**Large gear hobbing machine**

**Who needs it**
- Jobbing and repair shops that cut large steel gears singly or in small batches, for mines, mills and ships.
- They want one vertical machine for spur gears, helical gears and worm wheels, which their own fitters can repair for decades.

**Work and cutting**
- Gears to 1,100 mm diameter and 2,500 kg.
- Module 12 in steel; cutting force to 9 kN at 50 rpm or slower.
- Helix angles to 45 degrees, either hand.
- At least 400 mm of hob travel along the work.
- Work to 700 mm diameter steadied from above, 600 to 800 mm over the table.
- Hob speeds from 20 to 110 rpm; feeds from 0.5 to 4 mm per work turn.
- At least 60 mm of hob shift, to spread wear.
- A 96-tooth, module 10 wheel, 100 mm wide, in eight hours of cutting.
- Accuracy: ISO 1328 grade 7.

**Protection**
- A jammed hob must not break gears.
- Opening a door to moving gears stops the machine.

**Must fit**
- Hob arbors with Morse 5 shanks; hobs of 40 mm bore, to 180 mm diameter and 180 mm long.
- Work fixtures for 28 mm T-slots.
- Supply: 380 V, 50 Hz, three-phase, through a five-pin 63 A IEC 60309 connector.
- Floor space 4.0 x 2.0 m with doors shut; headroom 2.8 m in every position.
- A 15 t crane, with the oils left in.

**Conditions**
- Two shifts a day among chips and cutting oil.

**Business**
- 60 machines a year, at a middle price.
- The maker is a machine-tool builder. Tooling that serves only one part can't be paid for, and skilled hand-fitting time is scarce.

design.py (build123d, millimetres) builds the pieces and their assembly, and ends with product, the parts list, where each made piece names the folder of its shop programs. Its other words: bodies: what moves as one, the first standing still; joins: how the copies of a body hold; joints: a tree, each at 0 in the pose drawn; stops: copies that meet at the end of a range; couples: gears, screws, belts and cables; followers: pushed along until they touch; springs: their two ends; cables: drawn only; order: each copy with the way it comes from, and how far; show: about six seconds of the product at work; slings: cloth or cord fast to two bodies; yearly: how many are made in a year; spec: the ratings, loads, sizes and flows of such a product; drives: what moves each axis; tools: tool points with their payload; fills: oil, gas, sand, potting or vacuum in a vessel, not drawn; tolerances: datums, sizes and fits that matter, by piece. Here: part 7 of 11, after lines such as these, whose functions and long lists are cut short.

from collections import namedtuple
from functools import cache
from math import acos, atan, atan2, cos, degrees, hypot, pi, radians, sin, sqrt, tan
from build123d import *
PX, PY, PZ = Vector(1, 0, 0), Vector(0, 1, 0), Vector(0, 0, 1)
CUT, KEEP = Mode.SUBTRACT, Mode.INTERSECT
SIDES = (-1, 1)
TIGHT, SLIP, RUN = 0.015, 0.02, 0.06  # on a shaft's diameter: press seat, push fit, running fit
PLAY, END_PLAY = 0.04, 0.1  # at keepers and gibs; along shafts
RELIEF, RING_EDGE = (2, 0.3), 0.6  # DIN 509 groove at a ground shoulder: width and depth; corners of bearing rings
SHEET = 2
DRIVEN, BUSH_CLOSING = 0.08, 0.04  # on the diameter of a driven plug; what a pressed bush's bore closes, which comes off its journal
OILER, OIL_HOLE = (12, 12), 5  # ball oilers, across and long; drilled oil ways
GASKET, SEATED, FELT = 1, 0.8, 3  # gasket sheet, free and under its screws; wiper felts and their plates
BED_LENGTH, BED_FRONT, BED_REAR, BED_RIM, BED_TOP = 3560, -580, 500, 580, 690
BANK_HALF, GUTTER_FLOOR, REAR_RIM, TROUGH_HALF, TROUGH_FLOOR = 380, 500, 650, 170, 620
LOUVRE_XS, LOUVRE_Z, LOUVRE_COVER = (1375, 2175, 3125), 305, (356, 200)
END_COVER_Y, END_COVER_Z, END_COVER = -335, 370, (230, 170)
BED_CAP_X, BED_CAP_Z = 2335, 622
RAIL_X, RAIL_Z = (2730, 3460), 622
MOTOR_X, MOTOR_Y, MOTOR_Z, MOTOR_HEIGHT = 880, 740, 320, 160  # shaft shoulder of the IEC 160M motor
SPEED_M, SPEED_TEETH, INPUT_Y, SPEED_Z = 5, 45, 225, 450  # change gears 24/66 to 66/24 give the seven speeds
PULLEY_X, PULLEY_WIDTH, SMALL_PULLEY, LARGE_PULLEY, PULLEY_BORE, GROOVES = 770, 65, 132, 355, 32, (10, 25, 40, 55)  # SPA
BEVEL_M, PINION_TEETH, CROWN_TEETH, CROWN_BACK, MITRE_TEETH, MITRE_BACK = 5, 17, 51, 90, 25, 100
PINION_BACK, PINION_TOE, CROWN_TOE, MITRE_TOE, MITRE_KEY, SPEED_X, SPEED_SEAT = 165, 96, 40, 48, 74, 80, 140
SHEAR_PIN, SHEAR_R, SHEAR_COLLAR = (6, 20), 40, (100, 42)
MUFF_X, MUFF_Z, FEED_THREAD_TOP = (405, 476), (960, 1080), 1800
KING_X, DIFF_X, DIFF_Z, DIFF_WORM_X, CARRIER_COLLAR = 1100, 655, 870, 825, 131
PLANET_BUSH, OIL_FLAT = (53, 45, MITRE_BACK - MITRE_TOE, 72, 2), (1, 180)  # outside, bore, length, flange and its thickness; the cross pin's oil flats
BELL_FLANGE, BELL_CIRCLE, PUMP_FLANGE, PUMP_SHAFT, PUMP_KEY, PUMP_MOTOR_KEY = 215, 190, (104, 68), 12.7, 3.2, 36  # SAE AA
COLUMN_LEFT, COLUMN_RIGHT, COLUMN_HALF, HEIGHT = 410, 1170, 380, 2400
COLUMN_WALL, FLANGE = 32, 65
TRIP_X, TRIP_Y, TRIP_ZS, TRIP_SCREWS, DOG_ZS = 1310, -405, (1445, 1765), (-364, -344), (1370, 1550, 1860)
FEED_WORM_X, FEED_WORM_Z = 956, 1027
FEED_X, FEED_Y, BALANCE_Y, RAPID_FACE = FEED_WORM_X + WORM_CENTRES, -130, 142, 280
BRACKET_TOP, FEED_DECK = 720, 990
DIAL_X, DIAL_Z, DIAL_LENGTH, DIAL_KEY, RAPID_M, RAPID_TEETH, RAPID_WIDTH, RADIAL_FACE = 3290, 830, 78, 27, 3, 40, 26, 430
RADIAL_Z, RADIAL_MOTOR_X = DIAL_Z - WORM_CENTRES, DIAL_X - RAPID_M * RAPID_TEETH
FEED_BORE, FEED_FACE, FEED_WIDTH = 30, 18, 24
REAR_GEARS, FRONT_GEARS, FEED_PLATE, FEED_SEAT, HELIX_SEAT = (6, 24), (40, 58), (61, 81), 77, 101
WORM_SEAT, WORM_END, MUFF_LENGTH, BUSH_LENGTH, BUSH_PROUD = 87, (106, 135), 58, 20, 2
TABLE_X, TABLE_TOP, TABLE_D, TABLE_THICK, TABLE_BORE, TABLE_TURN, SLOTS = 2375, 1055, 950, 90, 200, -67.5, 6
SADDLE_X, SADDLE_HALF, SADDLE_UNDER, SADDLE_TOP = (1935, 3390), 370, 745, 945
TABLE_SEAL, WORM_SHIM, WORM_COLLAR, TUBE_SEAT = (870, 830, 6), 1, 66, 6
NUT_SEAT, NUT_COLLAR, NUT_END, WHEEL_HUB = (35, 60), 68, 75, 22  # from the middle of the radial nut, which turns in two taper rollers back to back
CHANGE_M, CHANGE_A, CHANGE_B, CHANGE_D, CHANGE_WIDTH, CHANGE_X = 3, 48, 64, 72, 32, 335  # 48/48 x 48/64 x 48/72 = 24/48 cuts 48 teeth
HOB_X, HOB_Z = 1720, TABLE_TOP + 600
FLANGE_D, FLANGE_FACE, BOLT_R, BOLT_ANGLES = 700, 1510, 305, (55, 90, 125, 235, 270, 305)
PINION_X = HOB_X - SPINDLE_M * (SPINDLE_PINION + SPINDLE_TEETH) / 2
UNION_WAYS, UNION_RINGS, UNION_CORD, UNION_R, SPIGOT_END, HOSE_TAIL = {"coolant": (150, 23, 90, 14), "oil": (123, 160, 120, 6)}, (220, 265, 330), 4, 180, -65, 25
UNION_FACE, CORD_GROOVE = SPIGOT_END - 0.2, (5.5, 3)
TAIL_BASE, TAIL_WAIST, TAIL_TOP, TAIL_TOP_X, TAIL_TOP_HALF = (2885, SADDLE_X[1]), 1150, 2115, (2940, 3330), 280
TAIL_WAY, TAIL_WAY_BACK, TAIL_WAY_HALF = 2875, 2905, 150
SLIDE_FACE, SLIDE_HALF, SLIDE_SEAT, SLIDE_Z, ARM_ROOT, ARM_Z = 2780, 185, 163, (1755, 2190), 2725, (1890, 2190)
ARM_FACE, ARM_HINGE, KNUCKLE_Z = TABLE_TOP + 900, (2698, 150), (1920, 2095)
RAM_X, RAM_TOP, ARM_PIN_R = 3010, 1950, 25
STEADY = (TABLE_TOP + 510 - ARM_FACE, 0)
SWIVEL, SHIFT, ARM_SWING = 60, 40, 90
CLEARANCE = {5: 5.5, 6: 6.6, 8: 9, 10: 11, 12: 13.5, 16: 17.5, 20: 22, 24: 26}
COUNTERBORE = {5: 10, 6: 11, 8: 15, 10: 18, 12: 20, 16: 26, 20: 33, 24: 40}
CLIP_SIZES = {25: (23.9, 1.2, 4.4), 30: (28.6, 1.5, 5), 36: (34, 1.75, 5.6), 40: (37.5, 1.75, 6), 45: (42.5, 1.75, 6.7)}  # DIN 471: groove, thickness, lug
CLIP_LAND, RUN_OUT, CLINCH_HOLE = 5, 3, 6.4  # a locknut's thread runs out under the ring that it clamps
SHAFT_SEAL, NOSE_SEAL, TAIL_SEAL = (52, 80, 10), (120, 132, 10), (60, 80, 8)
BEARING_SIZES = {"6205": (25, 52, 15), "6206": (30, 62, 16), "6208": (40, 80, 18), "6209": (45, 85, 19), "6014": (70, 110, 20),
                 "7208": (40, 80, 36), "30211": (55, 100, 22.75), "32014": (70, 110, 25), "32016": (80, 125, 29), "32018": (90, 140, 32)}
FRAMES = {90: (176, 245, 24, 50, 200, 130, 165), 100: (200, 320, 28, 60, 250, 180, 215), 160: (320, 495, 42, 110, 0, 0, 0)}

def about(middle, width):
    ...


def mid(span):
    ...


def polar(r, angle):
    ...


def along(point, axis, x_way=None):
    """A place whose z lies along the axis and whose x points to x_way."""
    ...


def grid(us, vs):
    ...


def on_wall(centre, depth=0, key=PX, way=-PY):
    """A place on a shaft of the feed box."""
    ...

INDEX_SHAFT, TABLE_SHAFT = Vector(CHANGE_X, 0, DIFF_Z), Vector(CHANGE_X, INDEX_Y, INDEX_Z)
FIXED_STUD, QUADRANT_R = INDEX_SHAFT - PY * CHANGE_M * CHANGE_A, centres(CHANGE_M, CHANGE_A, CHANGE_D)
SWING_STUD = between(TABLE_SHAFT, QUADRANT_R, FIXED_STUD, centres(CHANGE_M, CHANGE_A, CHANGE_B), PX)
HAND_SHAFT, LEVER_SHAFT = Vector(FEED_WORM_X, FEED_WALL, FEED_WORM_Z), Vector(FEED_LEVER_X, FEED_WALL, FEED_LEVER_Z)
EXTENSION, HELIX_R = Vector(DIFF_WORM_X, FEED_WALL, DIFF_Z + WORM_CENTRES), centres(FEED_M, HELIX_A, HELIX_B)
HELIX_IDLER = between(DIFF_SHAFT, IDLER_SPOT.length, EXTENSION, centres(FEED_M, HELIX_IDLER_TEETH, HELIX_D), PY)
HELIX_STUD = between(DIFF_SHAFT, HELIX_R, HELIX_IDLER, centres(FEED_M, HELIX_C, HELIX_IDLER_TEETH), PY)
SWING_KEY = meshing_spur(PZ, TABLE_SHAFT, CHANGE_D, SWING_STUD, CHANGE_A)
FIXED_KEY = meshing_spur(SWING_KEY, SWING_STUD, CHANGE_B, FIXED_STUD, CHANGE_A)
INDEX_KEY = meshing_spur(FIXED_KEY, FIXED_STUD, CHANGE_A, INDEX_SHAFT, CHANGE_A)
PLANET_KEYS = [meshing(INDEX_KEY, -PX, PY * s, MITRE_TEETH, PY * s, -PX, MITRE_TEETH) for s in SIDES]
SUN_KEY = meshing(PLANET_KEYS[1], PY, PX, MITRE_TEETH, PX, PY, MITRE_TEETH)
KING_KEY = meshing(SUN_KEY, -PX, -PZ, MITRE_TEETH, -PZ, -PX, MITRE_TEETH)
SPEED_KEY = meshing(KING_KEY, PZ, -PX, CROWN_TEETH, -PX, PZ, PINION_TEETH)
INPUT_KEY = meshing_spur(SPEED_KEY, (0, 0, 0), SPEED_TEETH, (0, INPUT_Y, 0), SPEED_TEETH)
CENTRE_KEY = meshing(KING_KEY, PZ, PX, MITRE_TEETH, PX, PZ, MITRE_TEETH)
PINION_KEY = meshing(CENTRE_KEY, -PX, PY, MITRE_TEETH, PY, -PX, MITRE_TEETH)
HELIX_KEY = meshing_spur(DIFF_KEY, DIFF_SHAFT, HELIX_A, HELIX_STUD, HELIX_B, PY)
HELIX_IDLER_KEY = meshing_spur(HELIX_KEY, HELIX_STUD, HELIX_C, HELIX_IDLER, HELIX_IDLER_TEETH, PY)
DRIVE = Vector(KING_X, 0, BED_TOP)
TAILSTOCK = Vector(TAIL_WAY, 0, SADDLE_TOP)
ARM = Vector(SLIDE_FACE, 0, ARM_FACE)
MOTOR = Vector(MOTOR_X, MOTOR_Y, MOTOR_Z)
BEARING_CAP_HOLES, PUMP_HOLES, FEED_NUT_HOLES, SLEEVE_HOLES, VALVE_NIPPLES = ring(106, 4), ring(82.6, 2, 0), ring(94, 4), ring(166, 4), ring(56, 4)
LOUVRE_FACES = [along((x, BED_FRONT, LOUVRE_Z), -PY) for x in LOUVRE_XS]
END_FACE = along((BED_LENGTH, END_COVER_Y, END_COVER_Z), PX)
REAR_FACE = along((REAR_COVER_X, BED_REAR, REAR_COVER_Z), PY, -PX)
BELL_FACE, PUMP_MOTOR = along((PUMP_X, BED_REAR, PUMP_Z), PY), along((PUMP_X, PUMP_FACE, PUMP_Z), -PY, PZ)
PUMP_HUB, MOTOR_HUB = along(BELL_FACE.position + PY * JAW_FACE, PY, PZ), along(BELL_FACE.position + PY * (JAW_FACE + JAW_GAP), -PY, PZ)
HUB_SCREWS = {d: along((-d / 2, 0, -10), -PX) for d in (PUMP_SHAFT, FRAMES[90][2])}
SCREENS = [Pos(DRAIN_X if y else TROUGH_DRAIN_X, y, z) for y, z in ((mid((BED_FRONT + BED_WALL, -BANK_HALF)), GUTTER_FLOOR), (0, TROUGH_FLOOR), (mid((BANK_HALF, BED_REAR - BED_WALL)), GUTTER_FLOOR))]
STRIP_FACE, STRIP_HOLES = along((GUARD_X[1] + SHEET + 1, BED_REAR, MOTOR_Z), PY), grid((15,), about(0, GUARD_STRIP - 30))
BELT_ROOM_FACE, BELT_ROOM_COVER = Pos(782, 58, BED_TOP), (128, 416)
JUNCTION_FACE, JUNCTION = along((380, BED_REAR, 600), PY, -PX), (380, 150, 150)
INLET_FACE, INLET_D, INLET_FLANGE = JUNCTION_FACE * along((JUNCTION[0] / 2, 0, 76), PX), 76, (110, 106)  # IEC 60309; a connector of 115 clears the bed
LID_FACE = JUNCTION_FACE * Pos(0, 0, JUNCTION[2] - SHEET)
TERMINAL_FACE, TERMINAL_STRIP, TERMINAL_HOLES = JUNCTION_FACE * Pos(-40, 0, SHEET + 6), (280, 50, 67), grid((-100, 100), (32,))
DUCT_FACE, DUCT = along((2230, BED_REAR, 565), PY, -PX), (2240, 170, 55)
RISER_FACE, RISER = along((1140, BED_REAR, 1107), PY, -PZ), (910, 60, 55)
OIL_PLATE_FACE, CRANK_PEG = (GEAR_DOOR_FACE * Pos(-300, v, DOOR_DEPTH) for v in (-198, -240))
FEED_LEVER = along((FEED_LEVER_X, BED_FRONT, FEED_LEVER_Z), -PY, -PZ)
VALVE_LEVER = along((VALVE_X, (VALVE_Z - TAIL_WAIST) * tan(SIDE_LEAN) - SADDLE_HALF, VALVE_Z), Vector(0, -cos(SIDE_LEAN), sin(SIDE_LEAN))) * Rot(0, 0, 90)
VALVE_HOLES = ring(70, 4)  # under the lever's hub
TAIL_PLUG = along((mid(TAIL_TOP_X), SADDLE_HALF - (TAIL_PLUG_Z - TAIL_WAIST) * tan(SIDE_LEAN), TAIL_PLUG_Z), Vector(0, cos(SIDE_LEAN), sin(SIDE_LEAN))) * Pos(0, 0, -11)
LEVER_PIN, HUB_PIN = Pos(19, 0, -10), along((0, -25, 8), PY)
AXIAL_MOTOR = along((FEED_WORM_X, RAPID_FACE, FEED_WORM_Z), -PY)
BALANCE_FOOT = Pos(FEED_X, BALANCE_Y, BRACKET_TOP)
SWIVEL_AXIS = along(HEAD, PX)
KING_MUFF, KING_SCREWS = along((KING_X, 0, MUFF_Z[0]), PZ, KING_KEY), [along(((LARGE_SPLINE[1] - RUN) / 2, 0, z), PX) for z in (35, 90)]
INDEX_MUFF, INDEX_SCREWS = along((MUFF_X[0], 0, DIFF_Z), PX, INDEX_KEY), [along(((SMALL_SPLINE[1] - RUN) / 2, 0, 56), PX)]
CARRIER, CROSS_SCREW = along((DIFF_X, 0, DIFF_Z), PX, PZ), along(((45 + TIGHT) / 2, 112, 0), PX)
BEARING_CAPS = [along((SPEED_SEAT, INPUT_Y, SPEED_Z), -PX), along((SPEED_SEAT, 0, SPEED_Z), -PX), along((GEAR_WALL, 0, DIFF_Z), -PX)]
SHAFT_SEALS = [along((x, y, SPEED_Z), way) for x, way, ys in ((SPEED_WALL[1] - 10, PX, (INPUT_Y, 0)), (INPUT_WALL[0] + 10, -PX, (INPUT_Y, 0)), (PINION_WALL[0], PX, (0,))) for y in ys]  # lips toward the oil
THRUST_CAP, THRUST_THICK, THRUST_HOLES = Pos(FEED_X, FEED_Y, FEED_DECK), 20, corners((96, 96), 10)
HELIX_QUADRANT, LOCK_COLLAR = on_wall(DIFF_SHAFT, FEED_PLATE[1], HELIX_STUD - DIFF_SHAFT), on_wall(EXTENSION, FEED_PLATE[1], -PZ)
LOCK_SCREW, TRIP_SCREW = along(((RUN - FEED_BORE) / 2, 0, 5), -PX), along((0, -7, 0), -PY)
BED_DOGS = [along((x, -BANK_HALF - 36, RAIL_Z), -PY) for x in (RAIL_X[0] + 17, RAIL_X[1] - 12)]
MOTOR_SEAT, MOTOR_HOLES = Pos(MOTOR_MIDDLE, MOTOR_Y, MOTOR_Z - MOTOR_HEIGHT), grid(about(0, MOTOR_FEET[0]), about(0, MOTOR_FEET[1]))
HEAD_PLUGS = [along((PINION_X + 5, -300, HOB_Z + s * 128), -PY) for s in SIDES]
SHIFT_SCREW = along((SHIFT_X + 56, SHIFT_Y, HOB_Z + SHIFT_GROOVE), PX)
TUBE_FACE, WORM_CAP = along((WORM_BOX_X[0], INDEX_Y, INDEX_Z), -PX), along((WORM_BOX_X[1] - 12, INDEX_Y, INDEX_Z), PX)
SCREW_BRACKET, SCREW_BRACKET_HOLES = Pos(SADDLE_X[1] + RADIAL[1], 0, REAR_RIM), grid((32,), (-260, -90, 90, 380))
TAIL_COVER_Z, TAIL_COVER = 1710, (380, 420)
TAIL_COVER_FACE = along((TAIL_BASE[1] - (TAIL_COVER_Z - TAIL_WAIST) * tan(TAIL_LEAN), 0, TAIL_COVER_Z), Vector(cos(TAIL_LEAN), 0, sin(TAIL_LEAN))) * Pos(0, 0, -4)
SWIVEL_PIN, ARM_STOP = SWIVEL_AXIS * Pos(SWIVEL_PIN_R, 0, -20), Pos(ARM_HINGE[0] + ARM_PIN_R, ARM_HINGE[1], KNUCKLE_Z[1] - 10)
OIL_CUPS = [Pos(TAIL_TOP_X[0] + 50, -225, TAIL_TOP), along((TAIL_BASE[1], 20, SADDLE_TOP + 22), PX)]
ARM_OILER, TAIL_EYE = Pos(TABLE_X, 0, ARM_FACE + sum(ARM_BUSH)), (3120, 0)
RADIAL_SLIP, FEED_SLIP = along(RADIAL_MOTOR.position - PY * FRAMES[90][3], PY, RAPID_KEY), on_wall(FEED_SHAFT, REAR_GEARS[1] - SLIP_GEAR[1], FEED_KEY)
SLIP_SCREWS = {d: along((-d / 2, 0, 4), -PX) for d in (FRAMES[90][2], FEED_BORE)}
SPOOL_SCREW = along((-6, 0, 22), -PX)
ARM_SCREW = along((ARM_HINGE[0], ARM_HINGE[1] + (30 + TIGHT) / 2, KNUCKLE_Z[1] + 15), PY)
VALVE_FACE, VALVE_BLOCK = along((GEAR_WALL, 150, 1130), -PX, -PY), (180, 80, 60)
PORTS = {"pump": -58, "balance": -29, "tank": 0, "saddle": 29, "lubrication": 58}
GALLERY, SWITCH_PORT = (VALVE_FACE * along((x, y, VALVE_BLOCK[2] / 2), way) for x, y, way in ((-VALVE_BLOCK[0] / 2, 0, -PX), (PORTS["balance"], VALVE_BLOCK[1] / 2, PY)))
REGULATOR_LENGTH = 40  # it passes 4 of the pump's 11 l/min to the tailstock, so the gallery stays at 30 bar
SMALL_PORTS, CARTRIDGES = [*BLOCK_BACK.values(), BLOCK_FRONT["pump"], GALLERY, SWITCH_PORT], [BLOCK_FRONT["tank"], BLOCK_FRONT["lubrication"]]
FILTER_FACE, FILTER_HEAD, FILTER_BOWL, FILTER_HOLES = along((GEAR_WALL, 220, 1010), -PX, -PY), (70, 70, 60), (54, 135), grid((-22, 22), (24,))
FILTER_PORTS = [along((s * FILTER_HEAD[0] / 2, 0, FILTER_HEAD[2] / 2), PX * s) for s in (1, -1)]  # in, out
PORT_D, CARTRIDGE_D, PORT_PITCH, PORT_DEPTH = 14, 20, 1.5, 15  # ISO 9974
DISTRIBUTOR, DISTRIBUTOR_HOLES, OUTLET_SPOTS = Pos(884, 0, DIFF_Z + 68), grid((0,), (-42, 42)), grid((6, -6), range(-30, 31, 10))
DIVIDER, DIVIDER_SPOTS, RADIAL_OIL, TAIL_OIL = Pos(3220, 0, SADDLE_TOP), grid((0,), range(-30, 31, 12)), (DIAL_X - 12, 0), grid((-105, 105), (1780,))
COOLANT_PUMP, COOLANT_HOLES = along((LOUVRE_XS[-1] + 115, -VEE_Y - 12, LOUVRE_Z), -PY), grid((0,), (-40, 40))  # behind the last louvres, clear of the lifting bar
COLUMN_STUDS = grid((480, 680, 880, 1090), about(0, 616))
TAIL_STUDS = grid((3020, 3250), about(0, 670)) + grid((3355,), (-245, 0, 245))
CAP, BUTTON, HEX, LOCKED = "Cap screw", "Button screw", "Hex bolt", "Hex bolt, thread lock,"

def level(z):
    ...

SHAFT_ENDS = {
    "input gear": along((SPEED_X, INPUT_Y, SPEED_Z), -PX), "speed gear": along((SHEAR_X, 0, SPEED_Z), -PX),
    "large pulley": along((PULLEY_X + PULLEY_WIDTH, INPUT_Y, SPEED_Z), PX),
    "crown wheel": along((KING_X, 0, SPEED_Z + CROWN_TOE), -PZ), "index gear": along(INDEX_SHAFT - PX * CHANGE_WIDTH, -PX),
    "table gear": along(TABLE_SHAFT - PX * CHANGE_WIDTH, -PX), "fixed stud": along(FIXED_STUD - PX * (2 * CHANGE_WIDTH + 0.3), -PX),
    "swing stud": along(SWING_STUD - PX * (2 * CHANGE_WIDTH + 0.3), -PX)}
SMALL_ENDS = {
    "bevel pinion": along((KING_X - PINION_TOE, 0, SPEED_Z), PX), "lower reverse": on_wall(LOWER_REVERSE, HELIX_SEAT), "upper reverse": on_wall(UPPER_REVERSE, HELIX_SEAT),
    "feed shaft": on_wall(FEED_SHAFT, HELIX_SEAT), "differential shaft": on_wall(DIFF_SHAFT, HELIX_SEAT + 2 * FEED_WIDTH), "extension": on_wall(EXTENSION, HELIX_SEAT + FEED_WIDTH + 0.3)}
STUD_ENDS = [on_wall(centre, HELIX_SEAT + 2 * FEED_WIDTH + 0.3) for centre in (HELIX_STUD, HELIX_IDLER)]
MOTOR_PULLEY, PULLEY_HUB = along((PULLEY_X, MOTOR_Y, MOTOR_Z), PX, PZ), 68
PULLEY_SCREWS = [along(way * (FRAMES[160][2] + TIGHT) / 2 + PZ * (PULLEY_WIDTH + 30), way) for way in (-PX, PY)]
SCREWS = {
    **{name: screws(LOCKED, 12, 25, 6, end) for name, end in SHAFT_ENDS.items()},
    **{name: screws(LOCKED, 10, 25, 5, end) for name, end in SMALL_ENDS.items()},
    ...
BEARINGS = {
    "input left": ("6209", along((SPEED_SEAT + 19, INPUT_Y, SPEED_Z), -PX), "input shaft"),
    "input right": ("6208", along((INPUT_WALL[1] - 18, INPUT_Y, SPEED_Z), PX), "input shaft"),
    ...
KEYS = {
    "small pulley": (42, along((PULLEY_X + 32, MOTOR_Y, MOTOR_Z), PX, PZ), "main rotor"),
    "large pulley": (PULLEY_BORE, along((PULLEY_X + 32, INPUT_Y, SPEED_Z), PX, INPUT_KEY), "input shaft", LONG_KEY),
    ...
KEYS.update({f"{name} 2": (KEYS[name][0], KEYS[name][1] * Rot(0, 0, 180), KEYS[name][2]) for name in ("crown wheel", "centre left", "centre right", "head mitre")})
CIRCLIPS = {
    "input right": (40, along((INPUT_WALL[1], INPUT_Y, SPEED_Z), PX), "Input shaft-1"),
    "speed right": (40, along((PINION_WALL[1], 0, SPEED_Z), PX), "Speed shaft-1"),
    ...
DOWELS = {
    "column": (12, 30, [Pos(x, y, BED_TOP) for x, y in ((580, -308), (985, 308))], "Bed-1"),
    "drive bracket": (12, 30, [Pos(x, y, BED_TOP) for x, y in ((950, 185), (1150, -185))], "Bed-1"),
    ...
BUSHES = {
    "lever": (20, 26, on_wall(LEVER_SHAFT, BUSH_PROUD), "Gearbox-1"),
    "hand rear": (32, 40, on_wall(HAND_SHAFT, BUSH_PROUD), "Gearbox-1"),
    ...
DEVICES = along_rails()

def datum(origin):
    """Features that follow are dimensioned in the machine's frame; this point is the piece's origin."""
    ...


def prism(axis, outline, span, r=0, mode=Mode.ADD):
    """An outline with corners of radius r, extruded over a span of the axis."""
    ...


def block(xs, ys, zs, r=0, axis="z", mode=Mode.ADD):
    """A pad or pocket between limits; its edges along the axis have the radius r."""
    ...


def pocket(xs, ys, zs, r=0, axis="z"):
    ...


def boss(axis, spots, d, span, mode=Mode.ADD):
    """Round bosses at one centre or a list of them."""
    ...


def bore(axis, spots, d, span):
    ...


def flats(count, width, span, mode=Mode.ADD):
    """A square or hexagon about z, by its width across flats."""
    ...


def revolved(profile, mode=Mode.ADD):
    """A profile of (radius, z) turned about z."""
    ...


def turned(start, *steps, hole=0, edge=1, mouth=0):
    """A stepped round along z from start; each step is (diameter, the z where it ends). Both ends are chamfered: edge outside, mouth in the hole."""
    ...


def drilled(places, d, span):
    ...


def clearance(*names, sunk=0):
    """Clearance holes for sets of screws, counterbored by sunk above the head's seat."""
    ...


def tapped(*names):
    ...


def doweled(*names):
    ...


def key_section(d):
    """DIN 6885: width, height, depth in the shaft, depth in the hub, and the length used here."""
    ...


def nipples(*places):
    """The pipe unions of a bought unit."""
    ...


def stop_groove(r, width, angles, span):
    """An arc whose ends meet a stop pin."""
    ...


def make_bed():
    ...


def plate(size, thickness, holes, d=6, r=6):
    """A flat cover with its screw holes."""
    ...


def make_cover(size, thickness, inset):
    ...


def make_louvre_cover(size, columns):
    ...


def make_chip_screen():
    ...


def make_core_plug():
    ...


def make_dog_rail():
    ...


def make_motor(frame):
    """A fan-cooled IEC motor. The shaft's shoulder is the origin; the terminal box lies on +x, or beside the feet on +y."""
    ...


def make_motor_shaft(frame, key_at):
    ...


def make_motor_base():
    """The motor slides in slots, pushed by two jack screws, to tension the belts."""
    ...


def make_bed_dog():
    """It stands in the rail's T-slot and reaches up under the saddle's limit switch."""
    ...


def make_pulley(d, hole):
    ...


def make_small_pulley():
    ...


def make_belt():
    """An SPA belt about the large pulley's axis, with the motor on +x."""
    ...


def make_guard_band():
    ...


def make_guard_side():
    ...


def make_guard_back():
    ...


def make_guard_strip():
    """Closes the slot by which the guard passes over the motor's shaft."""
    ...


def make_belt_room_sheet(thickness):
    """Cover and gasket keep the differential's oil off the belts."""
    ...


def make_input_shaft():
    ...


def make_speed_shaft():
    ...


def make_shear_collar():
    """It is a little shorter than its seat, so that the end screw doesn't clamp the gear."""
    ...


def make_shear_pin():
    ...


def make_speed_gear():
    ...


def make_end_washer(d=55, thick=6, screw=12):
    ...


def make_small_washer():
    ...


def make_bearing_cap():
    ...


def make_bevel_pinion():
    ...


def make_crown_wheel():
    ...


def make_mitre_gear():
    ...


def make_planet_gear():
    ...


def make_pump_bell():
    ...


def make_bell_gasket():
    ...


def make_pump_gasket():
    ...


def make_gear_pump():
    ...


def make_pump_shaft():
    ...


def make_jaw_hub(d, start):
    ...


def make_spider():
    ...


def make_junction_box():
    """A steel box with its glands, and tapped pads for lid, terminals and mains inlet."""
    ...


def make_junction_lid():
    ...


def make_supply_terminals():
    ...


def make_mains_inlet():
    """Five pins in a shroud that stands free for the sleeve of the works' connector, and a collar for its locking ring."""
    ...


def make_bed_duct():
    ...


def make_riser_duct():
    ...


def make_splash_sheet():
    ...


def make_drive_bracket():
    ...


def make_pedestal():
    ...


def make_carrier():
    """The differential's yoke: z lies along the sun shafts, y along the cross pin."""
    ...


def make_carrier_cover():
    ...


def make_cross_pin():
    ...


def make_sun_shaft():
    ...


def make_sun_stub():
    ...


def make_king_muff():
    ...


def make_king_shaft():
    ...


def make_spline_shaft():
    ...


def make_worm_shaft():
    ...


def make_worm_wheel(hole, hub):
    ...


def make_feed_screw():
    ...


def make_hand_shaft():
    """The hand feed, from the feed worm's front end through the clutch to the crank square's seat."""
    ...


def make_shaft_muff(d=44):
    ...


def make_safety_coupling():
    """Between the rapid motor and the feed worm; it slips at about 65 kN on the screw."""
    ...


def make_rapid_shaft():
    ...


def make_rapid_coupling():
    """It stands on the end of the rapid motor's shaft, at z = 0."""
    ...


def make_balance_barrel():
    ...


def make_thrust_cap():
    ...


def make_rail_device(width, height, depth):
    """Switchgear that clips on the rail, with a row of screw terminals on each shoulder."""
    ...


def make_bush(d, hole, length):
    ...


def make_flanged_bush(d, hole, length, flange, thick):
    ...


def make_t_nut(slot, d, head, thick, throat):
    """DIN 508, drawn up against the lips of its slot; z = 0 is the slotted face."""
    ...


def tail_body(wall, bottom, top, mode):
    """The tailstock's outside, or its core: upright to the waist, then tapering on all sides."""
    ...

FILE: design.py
def make_tailstock():
    floor, web = SADDLE_TOP + FLANGE, TAIL_WAY_BACK + 60
    with BuildPart() as tailstock, datum(TAILSTOCK):
        tail_body(0, SADDLE_TOP, TAIL_TOP, Mode.ADD)
        tail_body(30, floor + 105, TAIL_TOP - 30, CUT)
        prism("y", [(TAIL_WAY_BACK, floor), (web, floor), (web, 1750), (TAIL_WAY_BACK + 20, 1750)], about(0, 2 * SLIDE_HALF + 50))
        pocket((web, TAIL_BASE[1] - 95), (-275, 275), (SADDLE_TOP, floor + 120), 25)
        pocket((TAIL_WAY, TAIL_WAY_BACK + 28), about(0, 2 * SLIDE_HALF + 16), (SLIDE_Z[0] + STEADY[0], TAIL_TOP))
        block((TAIL_WAY_BACK, web), (-120, 120), (floor + 90, TAIL_TOP))
        block((TAIL_WAY, TAIL_WAY_BACK), about(0, 2 * TAIL_WAY_HALF), (floor + 90, TAIL_TOP))
        pocket((TAIL_WAY_BACK + 15, web + 30), (-88, 88), (floor + 130, TAIL_TOP - 30), 12)
        pocket((TAIL_WAY, web + 15), (-46, 46), (RAM_TOP + STEADY[0], RAM_TOP + 40), 5, "x")  # its ends stop the slide
        for x, y in TAIL_STUDS:
            if abs(y) > 300:
                pocket(about(x, 130 if x < 3100 else 104), (y * 0.91, y * 1.2), (floor, floor + 80), 8, "y")
            else:
                pocket((x - 30, x + 60), about(y, 108), (floor, floor + 80), 8, "x")
        bore("z", TAIL_STUDS, CLEARANCE[24], (SADDLE_TOP, floor))
        with Locations(TAIL_COVER_FACE):
            pocket(about(0, TAIL_COVER[0] + 2), about(0, TAIL_COVER[1] + 2), (0, 10), 7)
            pocket(about(0, TAIL_COVER[0] - 56), about(0, TAIL_COVER[1] - 56), (-40, 0), 15)
        with Locations(VALVE_LEVER):
            block((-56, 56), (-56, 56), (-48, -15), 10)
            bore("z", (0, 0), 24, (-48, 5))
        drilled([VALVE_LEVER * LEVER_PIN], 6, (0, 12))
        bore("z", (RAM_X, 0), 50, (TAIL_TOP - 40, TAIL_TOP))
        bore("z", (RAM_X, 0), 80, (TAIL_TOP - 12, TAIL_TOP))
        drilled([TAIL_PLUG], 50, (-25, 0))
        drilled([TAIL_PLUG], 80, (0, 12))
        drilled(OIL_CUPS, 10, (-12, 0))
        drilled(OIL_CUPS, 8, (-100, 0))
        bore("x", TAIL_OIL, 8, (TAIL_WAY, web))
        boss("z", TAIL_EYE, 70, (TAIL_TOP - 60, TAIL_TOP - 20))  # for an eye bolt
        bore("z", TAIL_EYE, 20, (TAIL_TOP - 40, TAIL_TOP))
        clearance("valve", sunk=43)
        tapped("tail cover", "valve plate")
        doweled("tailstock")
    return tailstock.part


def make_tail_slide():
    with BuildPart() as slide, datum(ARM):
        block((SLIDE_FACE, TAIL_WAY), about(0, 2 * SLIDE_SEAT), SLIDE_Z)
        pocket((TAIL_WAY - 5, TAIL_WAY), (-70, 70), SLIDE_Z)
        block((TAIL_WAY - 5, RAM_X + 30), (-40, 40), (RAM_TOP, RAM_TOP + 40))
        clearance("ram rod")
        tapped("slide keepers", "arm plate")
    return slide.part


def make_slide_keeper(side):
    outline = [(SLIDE_FACE, SLIDE_SEAT), (TAIL_WAY + 1, SLIDE_SEAT), (TAIL_WAY + 1, TAIL_WAY_HALF + PLAY), (TAIL_WAY_BACK + PLAY, TAIL_WAY_HALF + PLAY), (TAIL_WAY_BACK + PLAY, 124),
               (TAIL_WAY_BACK + 22, 124), (TAIL_WAY_BACK + 22, SLIDE_HALF), (SLIDE_FACE, SLIDE_HALF)]
    with BuildPart() as keeper, datum(ARM):
        prism("z", [(x, side * y) for x, y in outline], ARM_Z)
        pocket((TAIL_WAY - 15, TAIL_TOP_X[0] + 20), about(0, 2 * SLIDE_HALF), (TAIL_TOP - 10, ARM_Z[1] + 20), 12, "y")
        clearance("slide keepers", sunk=12)
    return keeper.part


def make_arm_plate():
    with BuildPart() as hinge, datum(ARM):
        block((ARM_ROOT + 20, SLIDE_FACE), about(0, 2 * SLIDE_HALF), ARM_Z, 4)
        for zs in ((ARM_Z[0], KNUCKLE_Z[0]), (KNUCKLE_Z[1] + END_PLAY, KNUCKLE_Z[1] + 30)):
            block((ARM_HINGE[0] - 35, SLIDE_FACE - 5), about(ARM_HINGE[1], 68), zs, 33)
        bore("z", ARM_HINGE, 30, ARM_Z)
        drilled([ARM_STOP], 8, (0, 40))
        drilled([ARM_SCREW], 6, (-2, 25))
        clearance("arm plate", sunk=20)
        tapped("arm")
    return hinge.part


def make_arm():
    under, top = ARM_FACE + 25, ARM_FACE + 160
    with BuildPart() as arm, datum(ARM):
        sections = []
        for x, width, zs in ((TABLE_X + 10, 110, (under, top - 2)), (ARM_ROOT, 210, (ARM_Z[0] + 22, ARM_Z[1] - 18))):
            with BuildSketch(Plane((x, 0, mid(zs)), PY, PX), mode=Mode.PRIVATE) as section:
                RectangleRounded(width, zs[1] - zs[0], 14)
            sections.append(section.sketch)
        add(loft(sections, mode=Mode.PRIVATE))
        boss("z", (TABLE_X, 0), 126, (under, top))
        block((ARM_ROOT, ARM_ROOT + 20), (-160, 112), ARM_Z, 8, "x")
        boss("z", ARM_HINGE, 90, KNUCKLE_Z)
        block(about(ARM_HINGE[0], 70), (60, ARM_HINGE[1]), (KNUCKLE_Z[0] + 20, KNUCKLE_Z[1]))
        pocket((TABLE_X + 200, ARM_ROOT + 20), (-50, 50), (under - 5, top), 20, "x")  # core
        bore("z", (TABLE_X, 0), 70, (under, top))
        bore("z", (TABLE_X, 0), 124, (ARM_FACE, under))
        bore("z", ARM_HINGE, 30, ARM_Z)
        with Locations(ARM_HINGE):
            stop_groove(ARM_PIN_R, 8.2, (0, ARM_SWING), (KNUCKLE_Z[1] - 11, KNUCKLE_Z[1]))
        clearance("arm")
        tapped("arm bush")
    return arm.part


def make_arm_pin():
    with BuildPart() as pin:
        turned(0, (30 - RUN, KNUCKLE_Z[1] + 1 - ARM_Z[0]), (30 + TIGHT, KNUCKLE_Z[1] + 30 - ARM_Z[0]))
    return pin.part


@cache
def make_oil_cup():
    with BuildPart() as cup:
        turned(-8, (10 + TIGHT, 0), (18, 13), (20, 17))
    return cup.part


def make_tail_barrel():
    length = 575
    with BuildPart() as barrel:
        plate((76, 130), 16, grid(about(0, 52), about(0, 105)), 12)
        block((-37, 37), (-37, 37), (16, 60), 5)
        boss("z", (0, 0), 62, (60, length - 55))
        block((-37, 37), (-37, 37), (length - 55, length), 5)
        bore("z", (0, 0), 28, (40, length))
        nipples(*[along((37, 0, z), PX) for z in (45, length - 30)])
    return barrel.part


def make_valve_body():
    with BuildPart() as valve:
        block((-50, 50), (-50, 50), (-60, -48), 6)
        boss("z", (0, 0), 84, (-125, -60))
        bore("z", VALVE_HOLES, 6, (-62, -48))
        bore("z", (0, 0), 20, (-100, -48))
        nipples(*[along((*spot, -125), -PZ) for spot in VALVE_NIPPLES])
    return valve.part


def make_valve_spool():
    with BuildPart() as spool:
        turned(END_PLAY - 100, (20 - RUN, 0), (14 - SLIP, 28))
        pocket((-8, SPOOL_SCREW.position.X), (-7, 7), about(SPOOL_SCREW.position.Z, 8))
    return spool.part

# ---------------------------------------------------------------- oil and coolant

def make_valve_block():
    """One gallery joins the pump to the gauge, the pressure switch and two outlets. The noses of the relief and reducing cartridges lead to the tank and to the distributor."""
    length, _, height = VALVE_BLOCK
    with BuildPart() as valves:
        block(about(0, length), about(0, VALVE_BLOCK[1]), (0, height), 3)
        with Locations(VALVE_FACE.inverse()):
            drilled([GALLERY], 12.5, (-length / 2 - PORTS["lubrication"], 0))
            drilled([port for port in SMALL_PORTS if port not in (GALLERY, SWITCH_PORT)], 8, (-height / 2, 0))
            drilled([SWITCH_PORT], 8, (-VALVE_BLOCK[1] / 2, 0))
            drilled(SMALL_PORTS, PORT_D, (-PORT_DEPTH, 0))
            drilled(CARTRIDGES, 16, (-43, 0))
            drilled(CARTRIDGES, CARTRIDGE_D, (-PORT_DEPTH, 0))
            clearance("valve block", sunk=15)
    return valves.part


def stud_end(d, spanner):
    """A threaded end with its sealing hexagon, on a port's face at z = 0."""
    turned(-10, (d, 0), edge=0)
    flats(6, spanner, (0, 8))


@cache
def make_screw_plug(d, spanner):
    with BuildPart() as plug:
        stud_end(d, spanner)
    return plug.part


@cache
def make_union():
    with BuildPart() as union:
        stud_end(PORT_D, 19)
        turned(8, (15, 11), edge=0)
        flats(6, 19, (11, 24))
        bore("z", (0, 0), 8, (-10, 24))
    return union.part


@cache
def make_cartridge():
    with BuildPart() as valve:
        turned(-42, (16 - SLIP, -37), (11, -10), edge=0)
        stud_end(CARTRIDGE_D, 27)
        turned(8, (22, 46), (8, 66))
        flats(6, 13, (46, 52))
    return valve.part


def make_gauge():
    with BuildPart() as gauge:
        stud_end(PORT_D, 17)
        turned(8, (63, 34), (68, 40), edge=2)
        bore("z", (0, 0), 58, (38, 40))
    return gauge.part


def make_pressure_switch():
    with BuildPart() as switch:
        stud_end(PORT_D, 24)
        turned(8, (24, 40), (12, 50))
    return switch.part


def make_strainer():
    with BuildPart() as strainer:
        stud_end(CARTRIDGE_D, 32)
        turned(8, (64, 16), (58, 100), (64, 106), (19, 126))
        bore("z", (0, 0), 50, (14, 102))
        bore("z", (0, 0), 15, (-10, 126))
    return strainer.part


def make_pressure_filter():
    """Head and hanging bowl; the oil passes from the bowl inward through the element, or by the bypass in the head, so that the pump always reaches the relief valve."""
    (width, height, depth), (d, length) = FILTER_HEAD, FILTER_BOWL
    with BuildPart() as unit:
        block(about(0, width), about(0, height), (0, depth), 4)
        with Locations(along((0, -height / 2, depth / 2), -PY)):
            turned(0, (d, length - 12), edge=3)
            flats(6, 24, (length - 12, length))
            bore("z", (0, 0), d - 10, (0, length - 20))
            bore("z", (0, 0), 30, (-height / 2 - 6, 0))
        drilled(FILTER_PORTS, PORT_D, (-PORT_DEPTH, 0))
        drilled(FILTER_PORTS, 9, (-width / 2, 0))
        bore("z", FILTER_HOLES, CLEARANCE[8], (0, depth))
        bore("z", FILTER_HOLES, COUNTERBORE[8], (SCREWS["filter"].grip, depth))
    return unit.part


def make_filler():
    with BuildPart() as filler:
        turned(-16, (24, 0), (32, 60), (50, 85), edge=2)
        bore("z", (0, 0), 16, (-16, 75))
        bore("x", (0, 68), 6, (-25, 25))
    return filler.part


@cache
def make_sight_glass():
    with BuildPart() as glass:
        stud_end(24, 30)
        bore("z", (0, 0), 18, (-10, 3))
        bore("z", (0, 0), 20, (6, 8))
    return glass.part


def make_breather():
    with BuildPart() as breather:
        stud_end(PORT_D, 19)
        turned(8, (12, 11), (18, 20))
        bore("z", (0, 0), 6, (-10, 17))
        bore("x", (0, 14), 3, (-9, 9))
    return breather.part


def make_hose_tail(d):
    with BuildPart() as tail:
        turned(-12, (d + DRIVEN, 0), (d + 4, 3), (d - 1, HOSE_TAIL), hole=round(0.7 * d), edge=0.3)
    return tail.part


def make_socket_plug():
    with BuildPart() as plug:
        turned(-14, (24, 0), (29, 4), edge=0.5)
        flats(6, 12, (-4, 4), CUT)
    return plug.part


@cache
def make_ball_oiler():
    d, length = OILER
    with BuildPart() as oiler:
        turned(-length, (d + 3 * TIGHT, 0), edge=0.5)
        bore("z", (0, 0), OIL_HOLE, (-1, 0))
        bore("z", (0, 0), OIL_HOLE, (-length, -5))
    return oiler.part


def make_flow_regulator():
    with BuildPart() as regulator:
        stud_end(PORT_D, 22)
        flats(6, 22, (0, REGULATOR_LENGTH))
        bore("z", (0, 0), 8, (-10, REGULATOR_LENGTH))
        bore("z", (0, 0), PORT_D, (REGULATOR_LENGTH - PORT_DEPTH, REGULATOR_LENGTH))
    return regulator.part


def make_distributor(outlets):
    with BuildPart() as distributor:
        plate((24, 100), 22, DISTRIBUTOR_HOLES, 5, 2)
        bore("z", DISTRIBUTOR_HOLES, COUNTERBORE[5], (SCREWS["distributor"].grip, 22))
        boss("z", outlets, 9, (22, 40))
    return distributor.part


def make_coolant_pump():
    with BuildPart() as pump:
        block((-60, 15), (-52, 52), (0, 8), 6)
        block((-60, -25), (-30, 30), (8, 30))
        bore("z", COOLANT_HOLES, CLEARANCE[8], (0, 8))
        with Locations(along((-20, 0, 70), -PX)):
            turned(0, (112, 140), (70, 160), (124, 195), (24, 215), edge=3)
        boss("z", (-198, 0), 20, (70, 150))
    return pump.part


# ---------------------------------------------------------------- standard parts

ACROSS_FLATS = {10: 16, 12: 18, 16: 24, 20: 30, 24: 36}


@cache
def make_screw(kind, d, length):
    with BuildPart() as screw:
        revolved([(0, -length), (d / 2 - 0.6, -length), (d / 2, 0.6 - length), (d / 2, 0), (0, 0)])
        if kind in (HEX, LOCKED):
            flats(6, ACROSS_FLATS[d], (0, {10: 6.4, 12: 7.5, 16: 10, 20: 12.5, 24: 15}[d]))
        elif kind == CAP:
            r = {5: 8.5, 6: 10, 8: 13, 10: 16, 12: 18, 16: 24}[d] / 2
            revolved([(0, 0), (r, 0), (r, 0.9 * d), (0.88 * r, d), (0, d)])
            flats(6, {5: 4, 6: 5, 8: 6, 10: 8, 12: 10, 16: 14}[d], (0.45 * d, d), CUT)
        else:
            r, height = {5: 9.5, 6: 10.5, 8: 14}[d] / 2, 0.55 * d
            revolved([(0, 0), (r, 0), (r, 0.15 * height), (0.9 * r, 0.4 * height), (0.4 * r, height), (0, height)])
            flats(6, {5: 3, 6: 4, 8: 5}[d], (0.4 * height, height), CUT)
    return screw.part


@cache
def make_nut(d, height):
    with BuildPart() as nut:
        flats(6, ACROSS_FLATS[d], (0, height))
        bore("z", (0, 0), d, (0, height))
    return nut.part


@cache
def make_ring(d, hole, start, end):
    """A washer, dowel, stud or set screw."""
    with BuildPart() as part:
        turned(start, (d, end), hole=hole, edge=0)
    return part.part


@cache
def make_clinch_nut():
    with BuildPart() as nut:
        turned(-0.9, (CLINCH_HOLE, 0), (8.7, 2), hole=5, edge=0)
    return nut.part


@cache
def make_locknut(d, outside, width):
    with BuildPart() as nut:
        revolved([(d / 2, 0), (d / 2 + 5, 0), (outside / 2, 3), (outside / 2, width), (d / 2, width)])
        with PolarLocations(outside / 2, 4):
            pocket((-3, 1), (-3.5, 3.5), (0, width))
    return nut.part


@cache
def make_key(width, height, length):
    with BuildPart() as key:
        with BuildSketch(Plane.YZ):
            SlotOverall(length, width, rotation=90)
        extrude(amount=height)
    return key.part


@cache
def make_circlip(d):
    groove, thick, lug_height = CLIP_SIZES[d]
    eyes = [polar((groove + lug_height) / 2, s * degrees((lug_height + 2) / (groove + lug_height))) for s in SIDES]
    with BuildPart() as clip:
        boss("z", (-lug_height / 6, 0), groove + lug_height, (0, thick))
        boss("z", eyes, lug_height + 0.4, (0, thick))
        bore("z", (0, 0), groove, (0, thick))
        pocket((0, d), (-1.2, 1.2), (0, thick))
        bore("z", eyes, 2, (0, thick))
    return clip.part


@cache
def make_diamond_pin(d, length):
    """Its head is relieved along x, toward the round dowel, and locates only across that line."""
    with BuildPart() as pin:
        turned(-length / 2, (d, -1), (d - 2, 1), (d - SLIP, length / 2), edge=0.5)
        for s in SIDES:
            prism("z", [(s * 0.35 * d, 0), (0, 0.65 * d), (s * d, 0.65 * d), (s * d, -0.65 * d), (0, -0.65 * d)], (0, length / 2), mode=CUT)
    return pin.part


@cache
def make_shaft_seal(d, outside, width):
    lip, rim = d / 2, outside / 2
    with BuildPart() as seal:
        revolved([(lip + 1.5, 0), (rim, 0), (rim, width), (rim - 2, width), (rim - 2, 2.5), (lip + 3, 2.5), (lip + 2.5, width - 2), (lip, width - 2), (lip, width - 4)])
    return seal.part


def raceway(r, width):
    return [(r, 0.75 * width), (r - 1.5, 0.6 * width), (r - 1.5, 0.4 * width), (r, 0.25 * width)]


def ring_seat(r, width, side):
    """The bore or the outside of a bearing, with its corners; side points into the ring."""
    return [(r + side * RING_EDGE, 0), (r, RING_EDGE), (r, width - RING_EDGE), (r + side * RING_EDGE, width)]


def make_inner_ring(d, outside, width):
    split = (d + 0.32 * (outside - d)) / 2
    with BuildPart() as inner:
        revolved([(split, 0), *ring_seat(d / 2, width, 1), (split, width), *raceway(split, width)])
    return inner.part


def make_outer_ring(d, outside, width):
    """A bearing's outer ring with its rolling elements and shields, which lie below its faces."""
    split, land = ((d + share * (outside - d)) / 2 + 0.1 for share in (0.32, 0.76))
    with BuildPart() as outer:
        revolved([(split, 0.5), (land, 0.5), (land, 0), *ring_seat(outside / 2, width, -1), (land, width), (land, width - 0.5), (split, width - 0.5), *raceway(split, width)])
    return outer.part


@cache
def make_t_bolt():
    with BuildPart() as bolt:
        block((-7.5, 7.5), (-7.5, 7.5), (-6, 0))
        turned(-2, (10, 80))
    return bolt.part


def key_name(d, length=0):
    return f"Key {key_section(d)[0]}" + (f"x{length}" if length else "")


def placed_screws(kind, d, length):
    return [place * make_screw(kind, d, length) for s in SCREWS.values() if s[:3] == (kind, d, length) for place in s.places]


def placed_rings(size, which):
    shape = (make_inner_ring if which == "inner" else make_outer_ring)(*BEARING_SIZES[size])
    return [place * shape for number, place, _ in BEARINGS.values() if number == size]


def placed_keys(name):
    keys = []
    for d, place, _, *special in KEYS.values():
        width, height, depth, _, length = key_section(d)
        if key_name(d, *special) == f"Key {name}":
            keys.append(place * Pos(d / 2 - depth, 0, 0) * make_key(width, height, *special or [length]))
    return keys


def placed_circlips(size):
    return [place * make_circlip(d) for d, place, _ in CIRCLIPS.values() if d == size]


def placed_dowels(size):
    return [first * Pos(0, 0, -length / 2) * make_ring(d, 0, 0, length) for d, length, (first, _), _ in DOWELS.values() if d == size]


def placed_diamond_pins(size):
    return [along(second.position, second.z_axis.direction, first.position - second.position) * make_diamond_pin(d, length) for d, length, (first, second), _ in DOWELS.values() if d == size]


def placed_bushes(size):
    return [place * make_bush(outside, d, BUSH_LENGTH) for d, outside, place, _ in BUSHES.values() if d == size]


def placed_devices(piece):
    return [place * make_rail_device(*size) for name, (place, size) in DEVICES.items() if name.rpartition("-")[0] == piece]


def set_screw(tip, d, length):
    return tip * Pos(0, 0, length) * make_ring(d, 0, -length, 0)


if __name__ == "__main__":
    king, diff, hob = Vector(KING_X, 0, 0), Vector(DIFF_X, 0, DIFF_Z), Vector(HOB_X, 0, HOB_Z)
    head_apex, carriage_apex = Vector(PINION_X, 0, HOB_Z), king + PZ * HOB_Z
    belt_way = Vector(0, MOTOR_Y - INPUT_Y, MOTOR_Z - SPEED_Z)
    cords = SWIVEL_AXIS * level(mid((SPIGOT_END, UNION_FACE - CORD_GROOVE[1])))
    feed_worm = Vector(FEED_WORM_X, FEED_Y, FEED_WORM_Z)
    radial_nut = along((DIAL_X, 0, RADIAL_Z), PX, PZ)
    radial_end = along((SCREW_BRACKET.position.X, 0, RADIAL_Z), PX)
    swivel_bolts = [SWIVEL_AXIS * Pos(polar(BOLT_R, a)) * Rot(0, 0, a + 90) for a in BOLT_ANGLES]
    trip_dogs = [Pos(TRIP_X, TRIP_Y, z) for z in DOG_ZS]
    small_set_screws = [*[Pos(TRIP_X, TRIP_Y, z) * TRIP_SCREW for z in DOG_ZS + TRIP_ZS], *[KING_MUFF * tip for tip in KING_SCREWS], INDEX_MUFF * INDEX_SCREWS[0], LOCK_COLLAR * LOCK_SCREW]
    diff_worm = Vector(DIFF_WORM_X, 0, EXTENSION.Z)
    planets = [along(diff, PY * s, key) for s, key in zip(SIDES, PLANET_KEYS)]
    shear_face = along((SPEED_X, 0, SPEED_Z), PX, SPEED_KEY)
    helix_sleeves = [on_wall(HELIX_STUD, HELIX_SEAT, HELIX_KEY), on_wall(HELIX_IDLER, HELIX_SEAT, HELIX_IDLER_KEY)]
    outer_seat = HELIX_SEAT + FEED_WIDTH
    studs = [Pos(x, y, BED_TOP) for x, y in COLUMN_STUDS] + [Pos(x, y, SADDLE_TOP) for x, y in TAIL_STUDS]
    levers = [FEED_LEVER, VALVE_LEVER]
    hub_screws = [VALVE_LEVER * SPOOL_SCREW, *[hub * tip for hub, tip in zip((PUMP_HUB, MOTOR_HUB, RADIAL_SLIP, FEED_SLIP), (*HUB_SCREWS.values(), *SLIP_SCREWS.values()))]]
    mitres = [along(king + PZ * DIFF_Z, -PZ, KING_KEY), along(king + PZ * DIFF_Z, -PX, SUN_KEY), along(diff, PX, SUN_KEY),
              along(diff, -PX, INDEX_KEY), along(carriage_apex, PX, CENTRE_KEY), along(head_apex, -PX, CENTRE_KEY), along(head_apex, PY, PINION_KEY)]
    change_gears = [along(INDEX_SHAFT, -PX, INDEX_KEY), along(FIXED_STUD, -PX, FIXED_KEY), along(FIXED_STUD - PX * CHANGE_WIDTH, -PX, FIXED_KEY), along(SWING_STUD, -PX, SWING_KEY)]

    assembly = Compound(children=[
        Pos(0, 0, 0) * make_bed(),  # Bed-1
        *[face * make_louvre_cover(LOUVRE_COVER, 2) for face in LOUVRE_FACES],  # Louvre cover
        END_FACE * make_louvre_cover(END_COVER, 1),  # End cover-1
        REAR_FACE * make_cover(LOUVRE_COVER, SHEET, 12),  # Rear cover-1
        *[place * make_chip_screen() for place in SCREENS],  # Chip screen
        *[place * make_core_plug() for place in (along((BED_CAP_X, 8 - BANK_HALF, BED_CAP_Z), -PY), *HEAD_PLUGS, Pos(RAM_X, 0, TAIL_TOP - 12), TAIL_PLUG)],  # Core plug
        Pos(mid(RAIL_X), -BANK_HALF, RAIL_Z) * make_dog_rail(),  # Dog rail-1
        *[place * make_bed_dog() for place in BED_DOGS],  # Bed dog
        *[place * make_t_nut(10, 8, 15, 6, 10) for place in BED_DOGS],  # Dog nut
        *[place * make_shaft_seal(*SHAFT_SEAL) for place in (*SHAFT_SEALS, TUBE_FACE * level(TUBE_SEAT) * Rot(180, 0, 0))],  # Shaft seal
        *[place * make_bearing_cap() for place in BEARING_CAPS],  # Bearing cap
        *[place * Pos(0, 0, -2.5) * make_ring(24, 13, 0, 2.5) for name in ("main motor", "helix quadrant") for place in SCREWS[name].places],  # Washer M12
        *[place * make_nut(12, 10.8) for place in (*[MOTOR_SEAT * Pos(x, y, 20) for x, y in MOTOR_HOLES], CRANK_PEG)],  # Nut M12
        Pos(MOTOR) * make_motor_base(),  # Motor base-1
        along(MOTOR, -PX, PZ) * make_motor(160),  # Main motor-1
        along(MOTOR, -PX, PZ) * make_motor_shaft(160, MOTOR_X - PULLEY_X - 32),  # Main motor shaft-1
        MOTOR_PULLEY * make_small_pulley(),  # Small pulley-1
        along((PULLEY_X, INPUT_Y, SPEED_Z), PX, INPUT_KEY) * make_pulley(LARGE_PULLEY, PULLEY_BORE),  # Large pulley-1
        *[along((PULLEY_X + x, INPUT_Y, SPEED_Z), PX, belt_way) * make_belt() for x in GROOVES],  # Belt
        Pos(MOTOR) * make_guard_band(),  # Belt guard band-1
        Pos(MOTOR) * make_guard_side(),  # Belt guard side-1
        Pos(MOTOR) * make_guard_back(),  # Belt guard back-1
        STRIP_FACE * make_guard_strip(),  # Belt guard strip-1
        BELT_ROOM_FACE * make_belt_room_sheet(GASKET),  # Belt room gasket-1
        BELT_ROOM_FACE * Pos(0, 0, SEATED) * make_belt_room_sheet(SHEET),  # Belt room cover-1
        along((SPEED_X, INPUT_Y, SPEED_Z), PX, INPUT_KEY) * make_input_shaft(),  # Input shaft-1
        along((SPEED_X, 0, SPEED_Z), PX, SPEED_KEY) * make_speed_shaft(),  # Speed shaft-1
        *[along((SPEED_X, y, SPEED_Z), PX, key) * make_speed_gear() for y, key in ((INPUT_Y, INPUT_KEY), (0, SPEED_KEY))],  # Speed gear
        shear_face * make_shear_collar(),  # Shear collar-1
        shear_face * Pos(-SHEAR_R, 0, 0) * make_shear_pin(),  # Shear pin-1
        *[end * make_end_washer() for end in SHAFT_ENDS.values()],  # End washer
        *[end * make_small_washer() for end in (*SMALL_ENDS.values(), *STUD_ENDS)],  # Small end washer
        along(king + PZ * SPEED_Z, -PX, SPEED_KEY) * make_bevel_pinion(),  # Bevel pinion-1
        along(king + PZ * SPEED_Z, PZ, KING_KEY) * make_crown_wheel(),  # Crown wheel-1
        BELL_FACE * make_pump_bell(),  # Pump bell-1
        BELL_FACE * make_gear_pump(),  # Gear pump-1
        along(BELL_FACE.position, PY, PZ) * make_pump_shaft(),  # Gear pump shaft-1
        BELL_FACE * make_bell_gasket(),  # Bell gasket-1
        BELL_FACE * make_pump_gasket(),  # Pump gasket-1
        PUMP_HUB * make_jaw_hub(PUMP_SHAFT, 0),  # Pump hub-1
        PUMP_HUB * make_spider(),  # Coupling spider-1
        MOTOR_HUB * make_jaw_hub(FRAMES[90][2], 60),  # Motor hub-1
        PUMP_MOTOR * make_motor(90),  # Pump motor-1
        PUMP_MOTOR * make_motor_shaft(90, PUMP_MOTOR_KEY),  # Pump motor shaft-1
        JUNCTION_FACE * make_junction_box(),  # Junction box-1
        INLET_FACE * make_mains_inlet(),  # Mains inlet plug-1
        TERMINAL_FACE * make_supply_terminals(),  # Supply terminals-1
        LID_FACE * make_junction_lid(),  # Junction box lid-1
        DUCT_FACE * make_bed_duct(),  # Bed duct-1
        RISER_FACE * make_riser_duct(),  # Riser duct-1
        along((COLUMN_RIGHT - 8, COLUMN_HALF, BED_TOP), PX) * make_splash_sheet(),  # Splash sheet-1
        Pos(DRIVE) * make_drive_bracket(),  # Drive bracket-1
        Pos(520, 0, BED_TOP) * make_pedestal(),  # Pedestal-1
        along(king + PZ * SPEED_Z, PZ, KING_KEY) * make_king_shaft(),  # King shaft-1
        KING_MUFF * make_king_muff(),  # King muff-1
        *[set_screw(tip, 8, 12) for tip in (CARRIER * CROSS_SCREW, SHIFT_SCREW * level(-40), *[MOTOR_PULLEY * tip for tip in PULLEY_SCREWS])],  # Set screw M8x12
        along(king + PZ * mid(MUFF_Z), PZ, KING_KEY) * make_spline_shaft(),  # Spline shaft-1
        *[place * make_mitre_gear() for place in mitres],  # Mitre gear
        *[place * make_planet_gear() for place in planets],  # Planet gear
        *[place * Pos(0, 0, MITRE_BACK) * make_flanged_bush(*PLANET_BUSH) for place in planets],  # Planet bush
        along(diff, PX, SUN_KEY) * make_sun_shaft(),  # Sun shaft-1
        along(diff, -PX, INDEX_KEY) * make_sun_stub(),  # Sun stub-1
        CARRIER * make_carrier(),  # Differential carrier-1
        CARRIER * make_carrier_cover(),  # Carrier cover-1
        along(diff, -PY) * make_cross_pin(),  # Cross pin-1
        *[place * make_worm_wheel(70, WHEEL_HUB) for place in (KEYS["carrier"][1], radial_nut)],  # Worm wheel
        *[place * make_worm_shaft() for place in (along(feed_worm, PY), along(diff_worm, PY, -PZ))],  # Worm shaft
        along((FEED_X, FEED_Y, FEED_WORM_Z), PZ, -PX) * make_worm_wheel(40, FEED_WORM_Z - FEED_DECK),  # Feed wheel-1
        along((FEED_X, FEED_Y, FEED_DECK), PZ, -PX) * make_feed_screw(),  # Feed screw-1
        *[place * make_locknut(40, 58, 9) for place in (along((FEED_X, FEED_Y, FEED_DECK - 36), -PZ), radial_end * Pos(0, 0, 48))],  # Locknut KM8

        THRUST_CAP * make_thrust_cap(),  # Thrust cap-1
        on_wall(HAND_SHAFT) * make_hand_shaft(),  # Hand feed shaft-1
        along(feed_worm, PY) * Pos(0, 0, WORM_END[0]) * make_safety_coupling(),  # Safety coupling-1
        *[place * Pos(0, 0, WORM_END[0]) * make_shaft_muff() for place in (along(diff_worm, -PY, -PZ), along(feed_worm, -PY))],  # Shaft muff
        along(feed_worm, PY) * make_rapid_shaft(),  # Rapid shaft-1
        along(AXIAL_MOTOR.position - PY * FRAMES[100][3], PY) * make_rapid_coupling(),  # Rapid coupling-1
        AXIAL_MOTOR * Rot(0, 0, 90) * make_motor(100),  # Axial motor-1
        AXIAL_MOTOR * make_motor_shaft(100, 36),  # Axial motor shaft-1
        BALANCE_FOOT * make_balance_barrel(),  # Balance cylinder-1
